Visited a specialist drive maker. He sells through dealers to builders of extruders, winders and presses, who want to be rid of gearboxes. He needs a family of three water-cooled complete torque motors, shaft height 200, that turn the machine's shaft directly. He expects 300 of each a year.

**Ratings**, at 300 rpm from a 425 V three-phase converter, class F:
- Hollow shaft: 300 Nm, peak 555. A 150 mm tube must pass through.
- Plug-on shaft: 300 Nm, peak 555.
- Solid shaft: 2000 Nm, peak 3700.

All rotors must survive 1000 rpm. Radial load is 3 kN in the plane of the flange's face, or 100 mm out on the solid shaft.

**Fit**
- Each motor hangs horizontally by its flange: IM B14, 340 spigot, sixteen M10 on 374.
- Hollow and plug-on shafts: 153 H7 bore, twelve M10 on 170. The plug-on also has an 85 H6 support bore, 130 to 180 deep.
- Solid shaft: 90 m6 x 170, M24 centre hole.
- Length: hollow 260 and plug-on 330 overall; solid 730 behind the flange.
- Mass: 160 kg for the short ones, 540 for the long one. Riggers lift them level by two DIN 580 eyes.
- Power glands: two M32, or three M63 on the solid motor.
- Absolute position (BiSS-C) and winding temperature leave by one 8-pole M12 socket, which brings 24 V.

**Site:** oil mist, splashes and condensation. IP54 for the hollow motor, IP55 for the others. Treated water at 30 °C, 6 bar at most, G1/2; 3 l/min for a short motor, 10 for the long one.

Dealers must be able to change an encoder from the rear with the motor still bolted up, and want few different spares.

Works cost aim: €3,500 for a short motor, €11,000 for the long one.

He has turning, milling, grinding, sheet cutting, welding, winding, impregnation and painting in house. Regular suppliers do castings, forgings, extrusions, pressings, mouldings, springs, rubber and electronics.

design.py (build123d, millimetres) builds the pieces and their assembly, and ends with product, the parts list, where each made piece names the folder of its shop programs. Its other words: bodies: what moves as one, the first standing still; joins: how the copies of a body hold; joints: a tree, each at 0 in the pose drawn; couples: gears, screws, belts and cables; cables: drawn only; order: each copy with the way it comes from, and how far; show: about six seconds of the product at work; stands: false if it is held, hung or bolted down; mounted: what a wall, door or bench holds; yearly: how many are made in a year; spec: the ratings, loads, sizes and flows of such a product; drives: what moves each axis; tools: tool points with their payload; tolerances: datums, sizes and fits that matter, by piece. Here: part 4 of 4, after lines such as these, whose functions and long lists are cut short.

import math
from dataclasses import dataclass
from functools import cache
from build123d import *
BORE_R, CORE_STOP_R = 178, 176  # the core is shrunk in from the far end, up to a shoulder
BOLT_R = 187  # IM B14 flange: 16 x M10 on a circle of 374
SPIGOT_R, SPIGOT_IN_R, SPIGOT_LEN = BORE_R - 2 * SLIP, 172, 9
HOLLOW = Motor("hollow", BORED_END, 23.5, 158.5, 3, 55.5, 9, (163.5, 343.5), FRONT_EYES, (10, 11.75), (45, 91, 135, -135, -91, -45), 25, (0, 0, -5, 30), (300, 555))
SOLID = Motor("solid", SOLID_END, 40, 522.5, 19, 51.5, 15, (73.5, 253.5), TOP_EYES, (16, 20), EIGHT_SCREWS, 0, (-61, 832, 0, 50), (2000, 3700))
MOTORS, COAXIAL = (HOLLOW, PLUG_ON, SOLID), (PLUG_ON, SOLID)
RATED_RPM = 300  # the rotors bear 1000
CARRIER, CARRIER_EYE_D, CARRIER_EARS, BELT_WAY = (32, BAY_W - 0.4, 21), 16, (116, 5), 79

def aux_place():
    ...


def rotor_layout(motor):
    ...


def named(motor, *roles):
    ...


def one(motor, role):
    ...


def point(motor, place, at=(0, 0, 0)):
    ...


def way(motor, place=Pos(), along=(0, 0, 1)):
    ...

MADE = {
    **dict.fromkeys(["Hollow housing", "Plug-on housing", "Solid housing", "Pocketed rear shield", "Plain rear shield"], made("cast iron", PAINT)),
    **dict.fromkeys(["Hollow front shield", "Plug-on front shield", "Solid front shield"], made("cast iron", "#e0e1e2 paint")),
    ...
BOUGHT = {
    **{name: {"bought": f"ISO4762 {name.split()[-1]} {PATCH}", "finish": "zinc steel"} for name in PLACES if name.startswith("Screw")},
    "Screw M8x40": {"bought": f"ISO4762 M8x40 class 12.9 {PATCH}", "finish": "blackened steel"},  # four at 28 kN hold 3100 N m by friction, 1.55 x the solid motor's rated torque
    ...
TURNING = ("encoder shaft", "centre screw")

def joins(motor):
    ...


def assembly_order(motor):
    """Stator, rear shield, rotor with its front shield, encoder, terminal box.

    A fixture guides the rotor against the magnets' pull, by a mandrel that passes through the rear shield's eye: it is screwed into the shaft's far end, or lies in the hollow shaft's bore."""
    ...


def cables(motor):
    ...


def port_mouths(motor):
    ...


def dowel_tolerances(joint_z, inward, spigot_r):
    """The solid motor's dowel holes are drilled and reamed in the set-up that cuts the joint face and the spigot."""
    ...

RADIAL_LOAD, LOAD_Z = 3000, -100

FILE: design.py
product = {
    "name": "Water-cooled complete torque motors, shaft height 200: hollow, plug-on and solid shaft",
    "yearly": 300,
    "pieces": {**{name: {"folder": name.lower().replace(" ", "_").replace("-", "_"), **entry} for name, entry in MADE.items()}, **BOUGHT},
    "bodies": {
        "frame": [one(motor, "housing") for motor in MOTORS],
        **{f"{motor.name} rotor": named(motor, *rotor_layout(motor), *(TURNING if motor in COAXIAL else ())) for motor in MOTORS},
        "encoder spindle": named(HOLLOW, "aux shaft", "aux inner", "small pulley", "grub", *TURNING),
    },
    "joins": [join for motor in MOTORS for join in joins(motor)],
    "joints": [
        *[{"name": motor.name, "type": "hinge", "on": "frame", "moves": f"{motor.name} rotor", "at": point(motor, Pos(0, 0, motor.end.z)), "axis": way(motor)} for motor in MOTORS],
        {"name": "encoder", "type": "hinge", "on": "frame", "moves": "encoder spindle", "at": point(HOLLOW, aux_place(), (0, 0, CARRIER[2] / 2)), "axis": way(HOLLOW)},
    ],

    "couples": [{"follows": "encoder", "drive": HOLLOW.name, "between": named(HOLLOW, "small pulley", "large pulley"), "belt": one(HOLLOW, "belt")}],
    "drives": [{"joint": motor.name, "by": [one(motor, "winding"), one(motor, "magnets")], "rated": motor.torque[0], "peak": motor.torque[1], "speed": 6 * RATED_RPM, "brake": False}
               for motor in MOTORS],
    "tools": [{"on": one(motor, "shaft"), "at": point(motor, Pos(0, 0, LOAD_Z)), "payload_kg": RADIAL_LOAD / 10} for motor in MOTORS],
    "cables": [cable for motor in MOTORS for cable in cables(motor)],
    "order": [step for motor in MOTORS[::-1] for step in assembly_order(motor)],
    "show": [{"move": {"hollow": 360, "plug-on": 360, "solid": 360}, "seconds": 2},
             {"move": {"hollow": 1080, "plug-on": 1080, "solid": 1080}, "seconds": 2, "steady": True},
             {"move": {"hollow": 720, "plug-on": 720, "solid": 720}, "seconds": 2}],
    "tolerances": {"Solid housing": dowel_tolerances(0, 1, BORE_R), "Solid front shield": dowel_tolerances(SOLID.front, -1, SPIGOT_R)},
    "stands": False,
    "mounted": [one(motor, "front shield") for motor in MOTORS],
    "spec": {
        "grams": 127000 + 145000 + 450000,
        "volts": 425,
        "ip": 54,  # the plug-on and solid motors have 55
        "loads": [load for motor in MOTORS for load in (
            {"joint": motor.name, "newton_metres": motor.torque[1]},
            {"on": one(motor, "shaft"), "newtons": RADIAL_LOAD, "way": [0, 0, -1], "at": point(motor, Pos(0, 0, LOAD_Z if motor is SOLID else 0))},
            {"in": one(motor, "hairpins"), "bar": 6})],
        "flows": [{"of": "water", "bar": 6, "in": port_mouths(motor)[0], "out": port_mouths(motor)[1], "bore": 7} for motor in MOTORS],
        "mates": [[one(motor, "rear shield"), "G1/2"] for motor in MOTORS] + [[one(motor, "front shield"), f"PCD {2 * BOLT_R}"] for motor in MOTORS],
    },
}
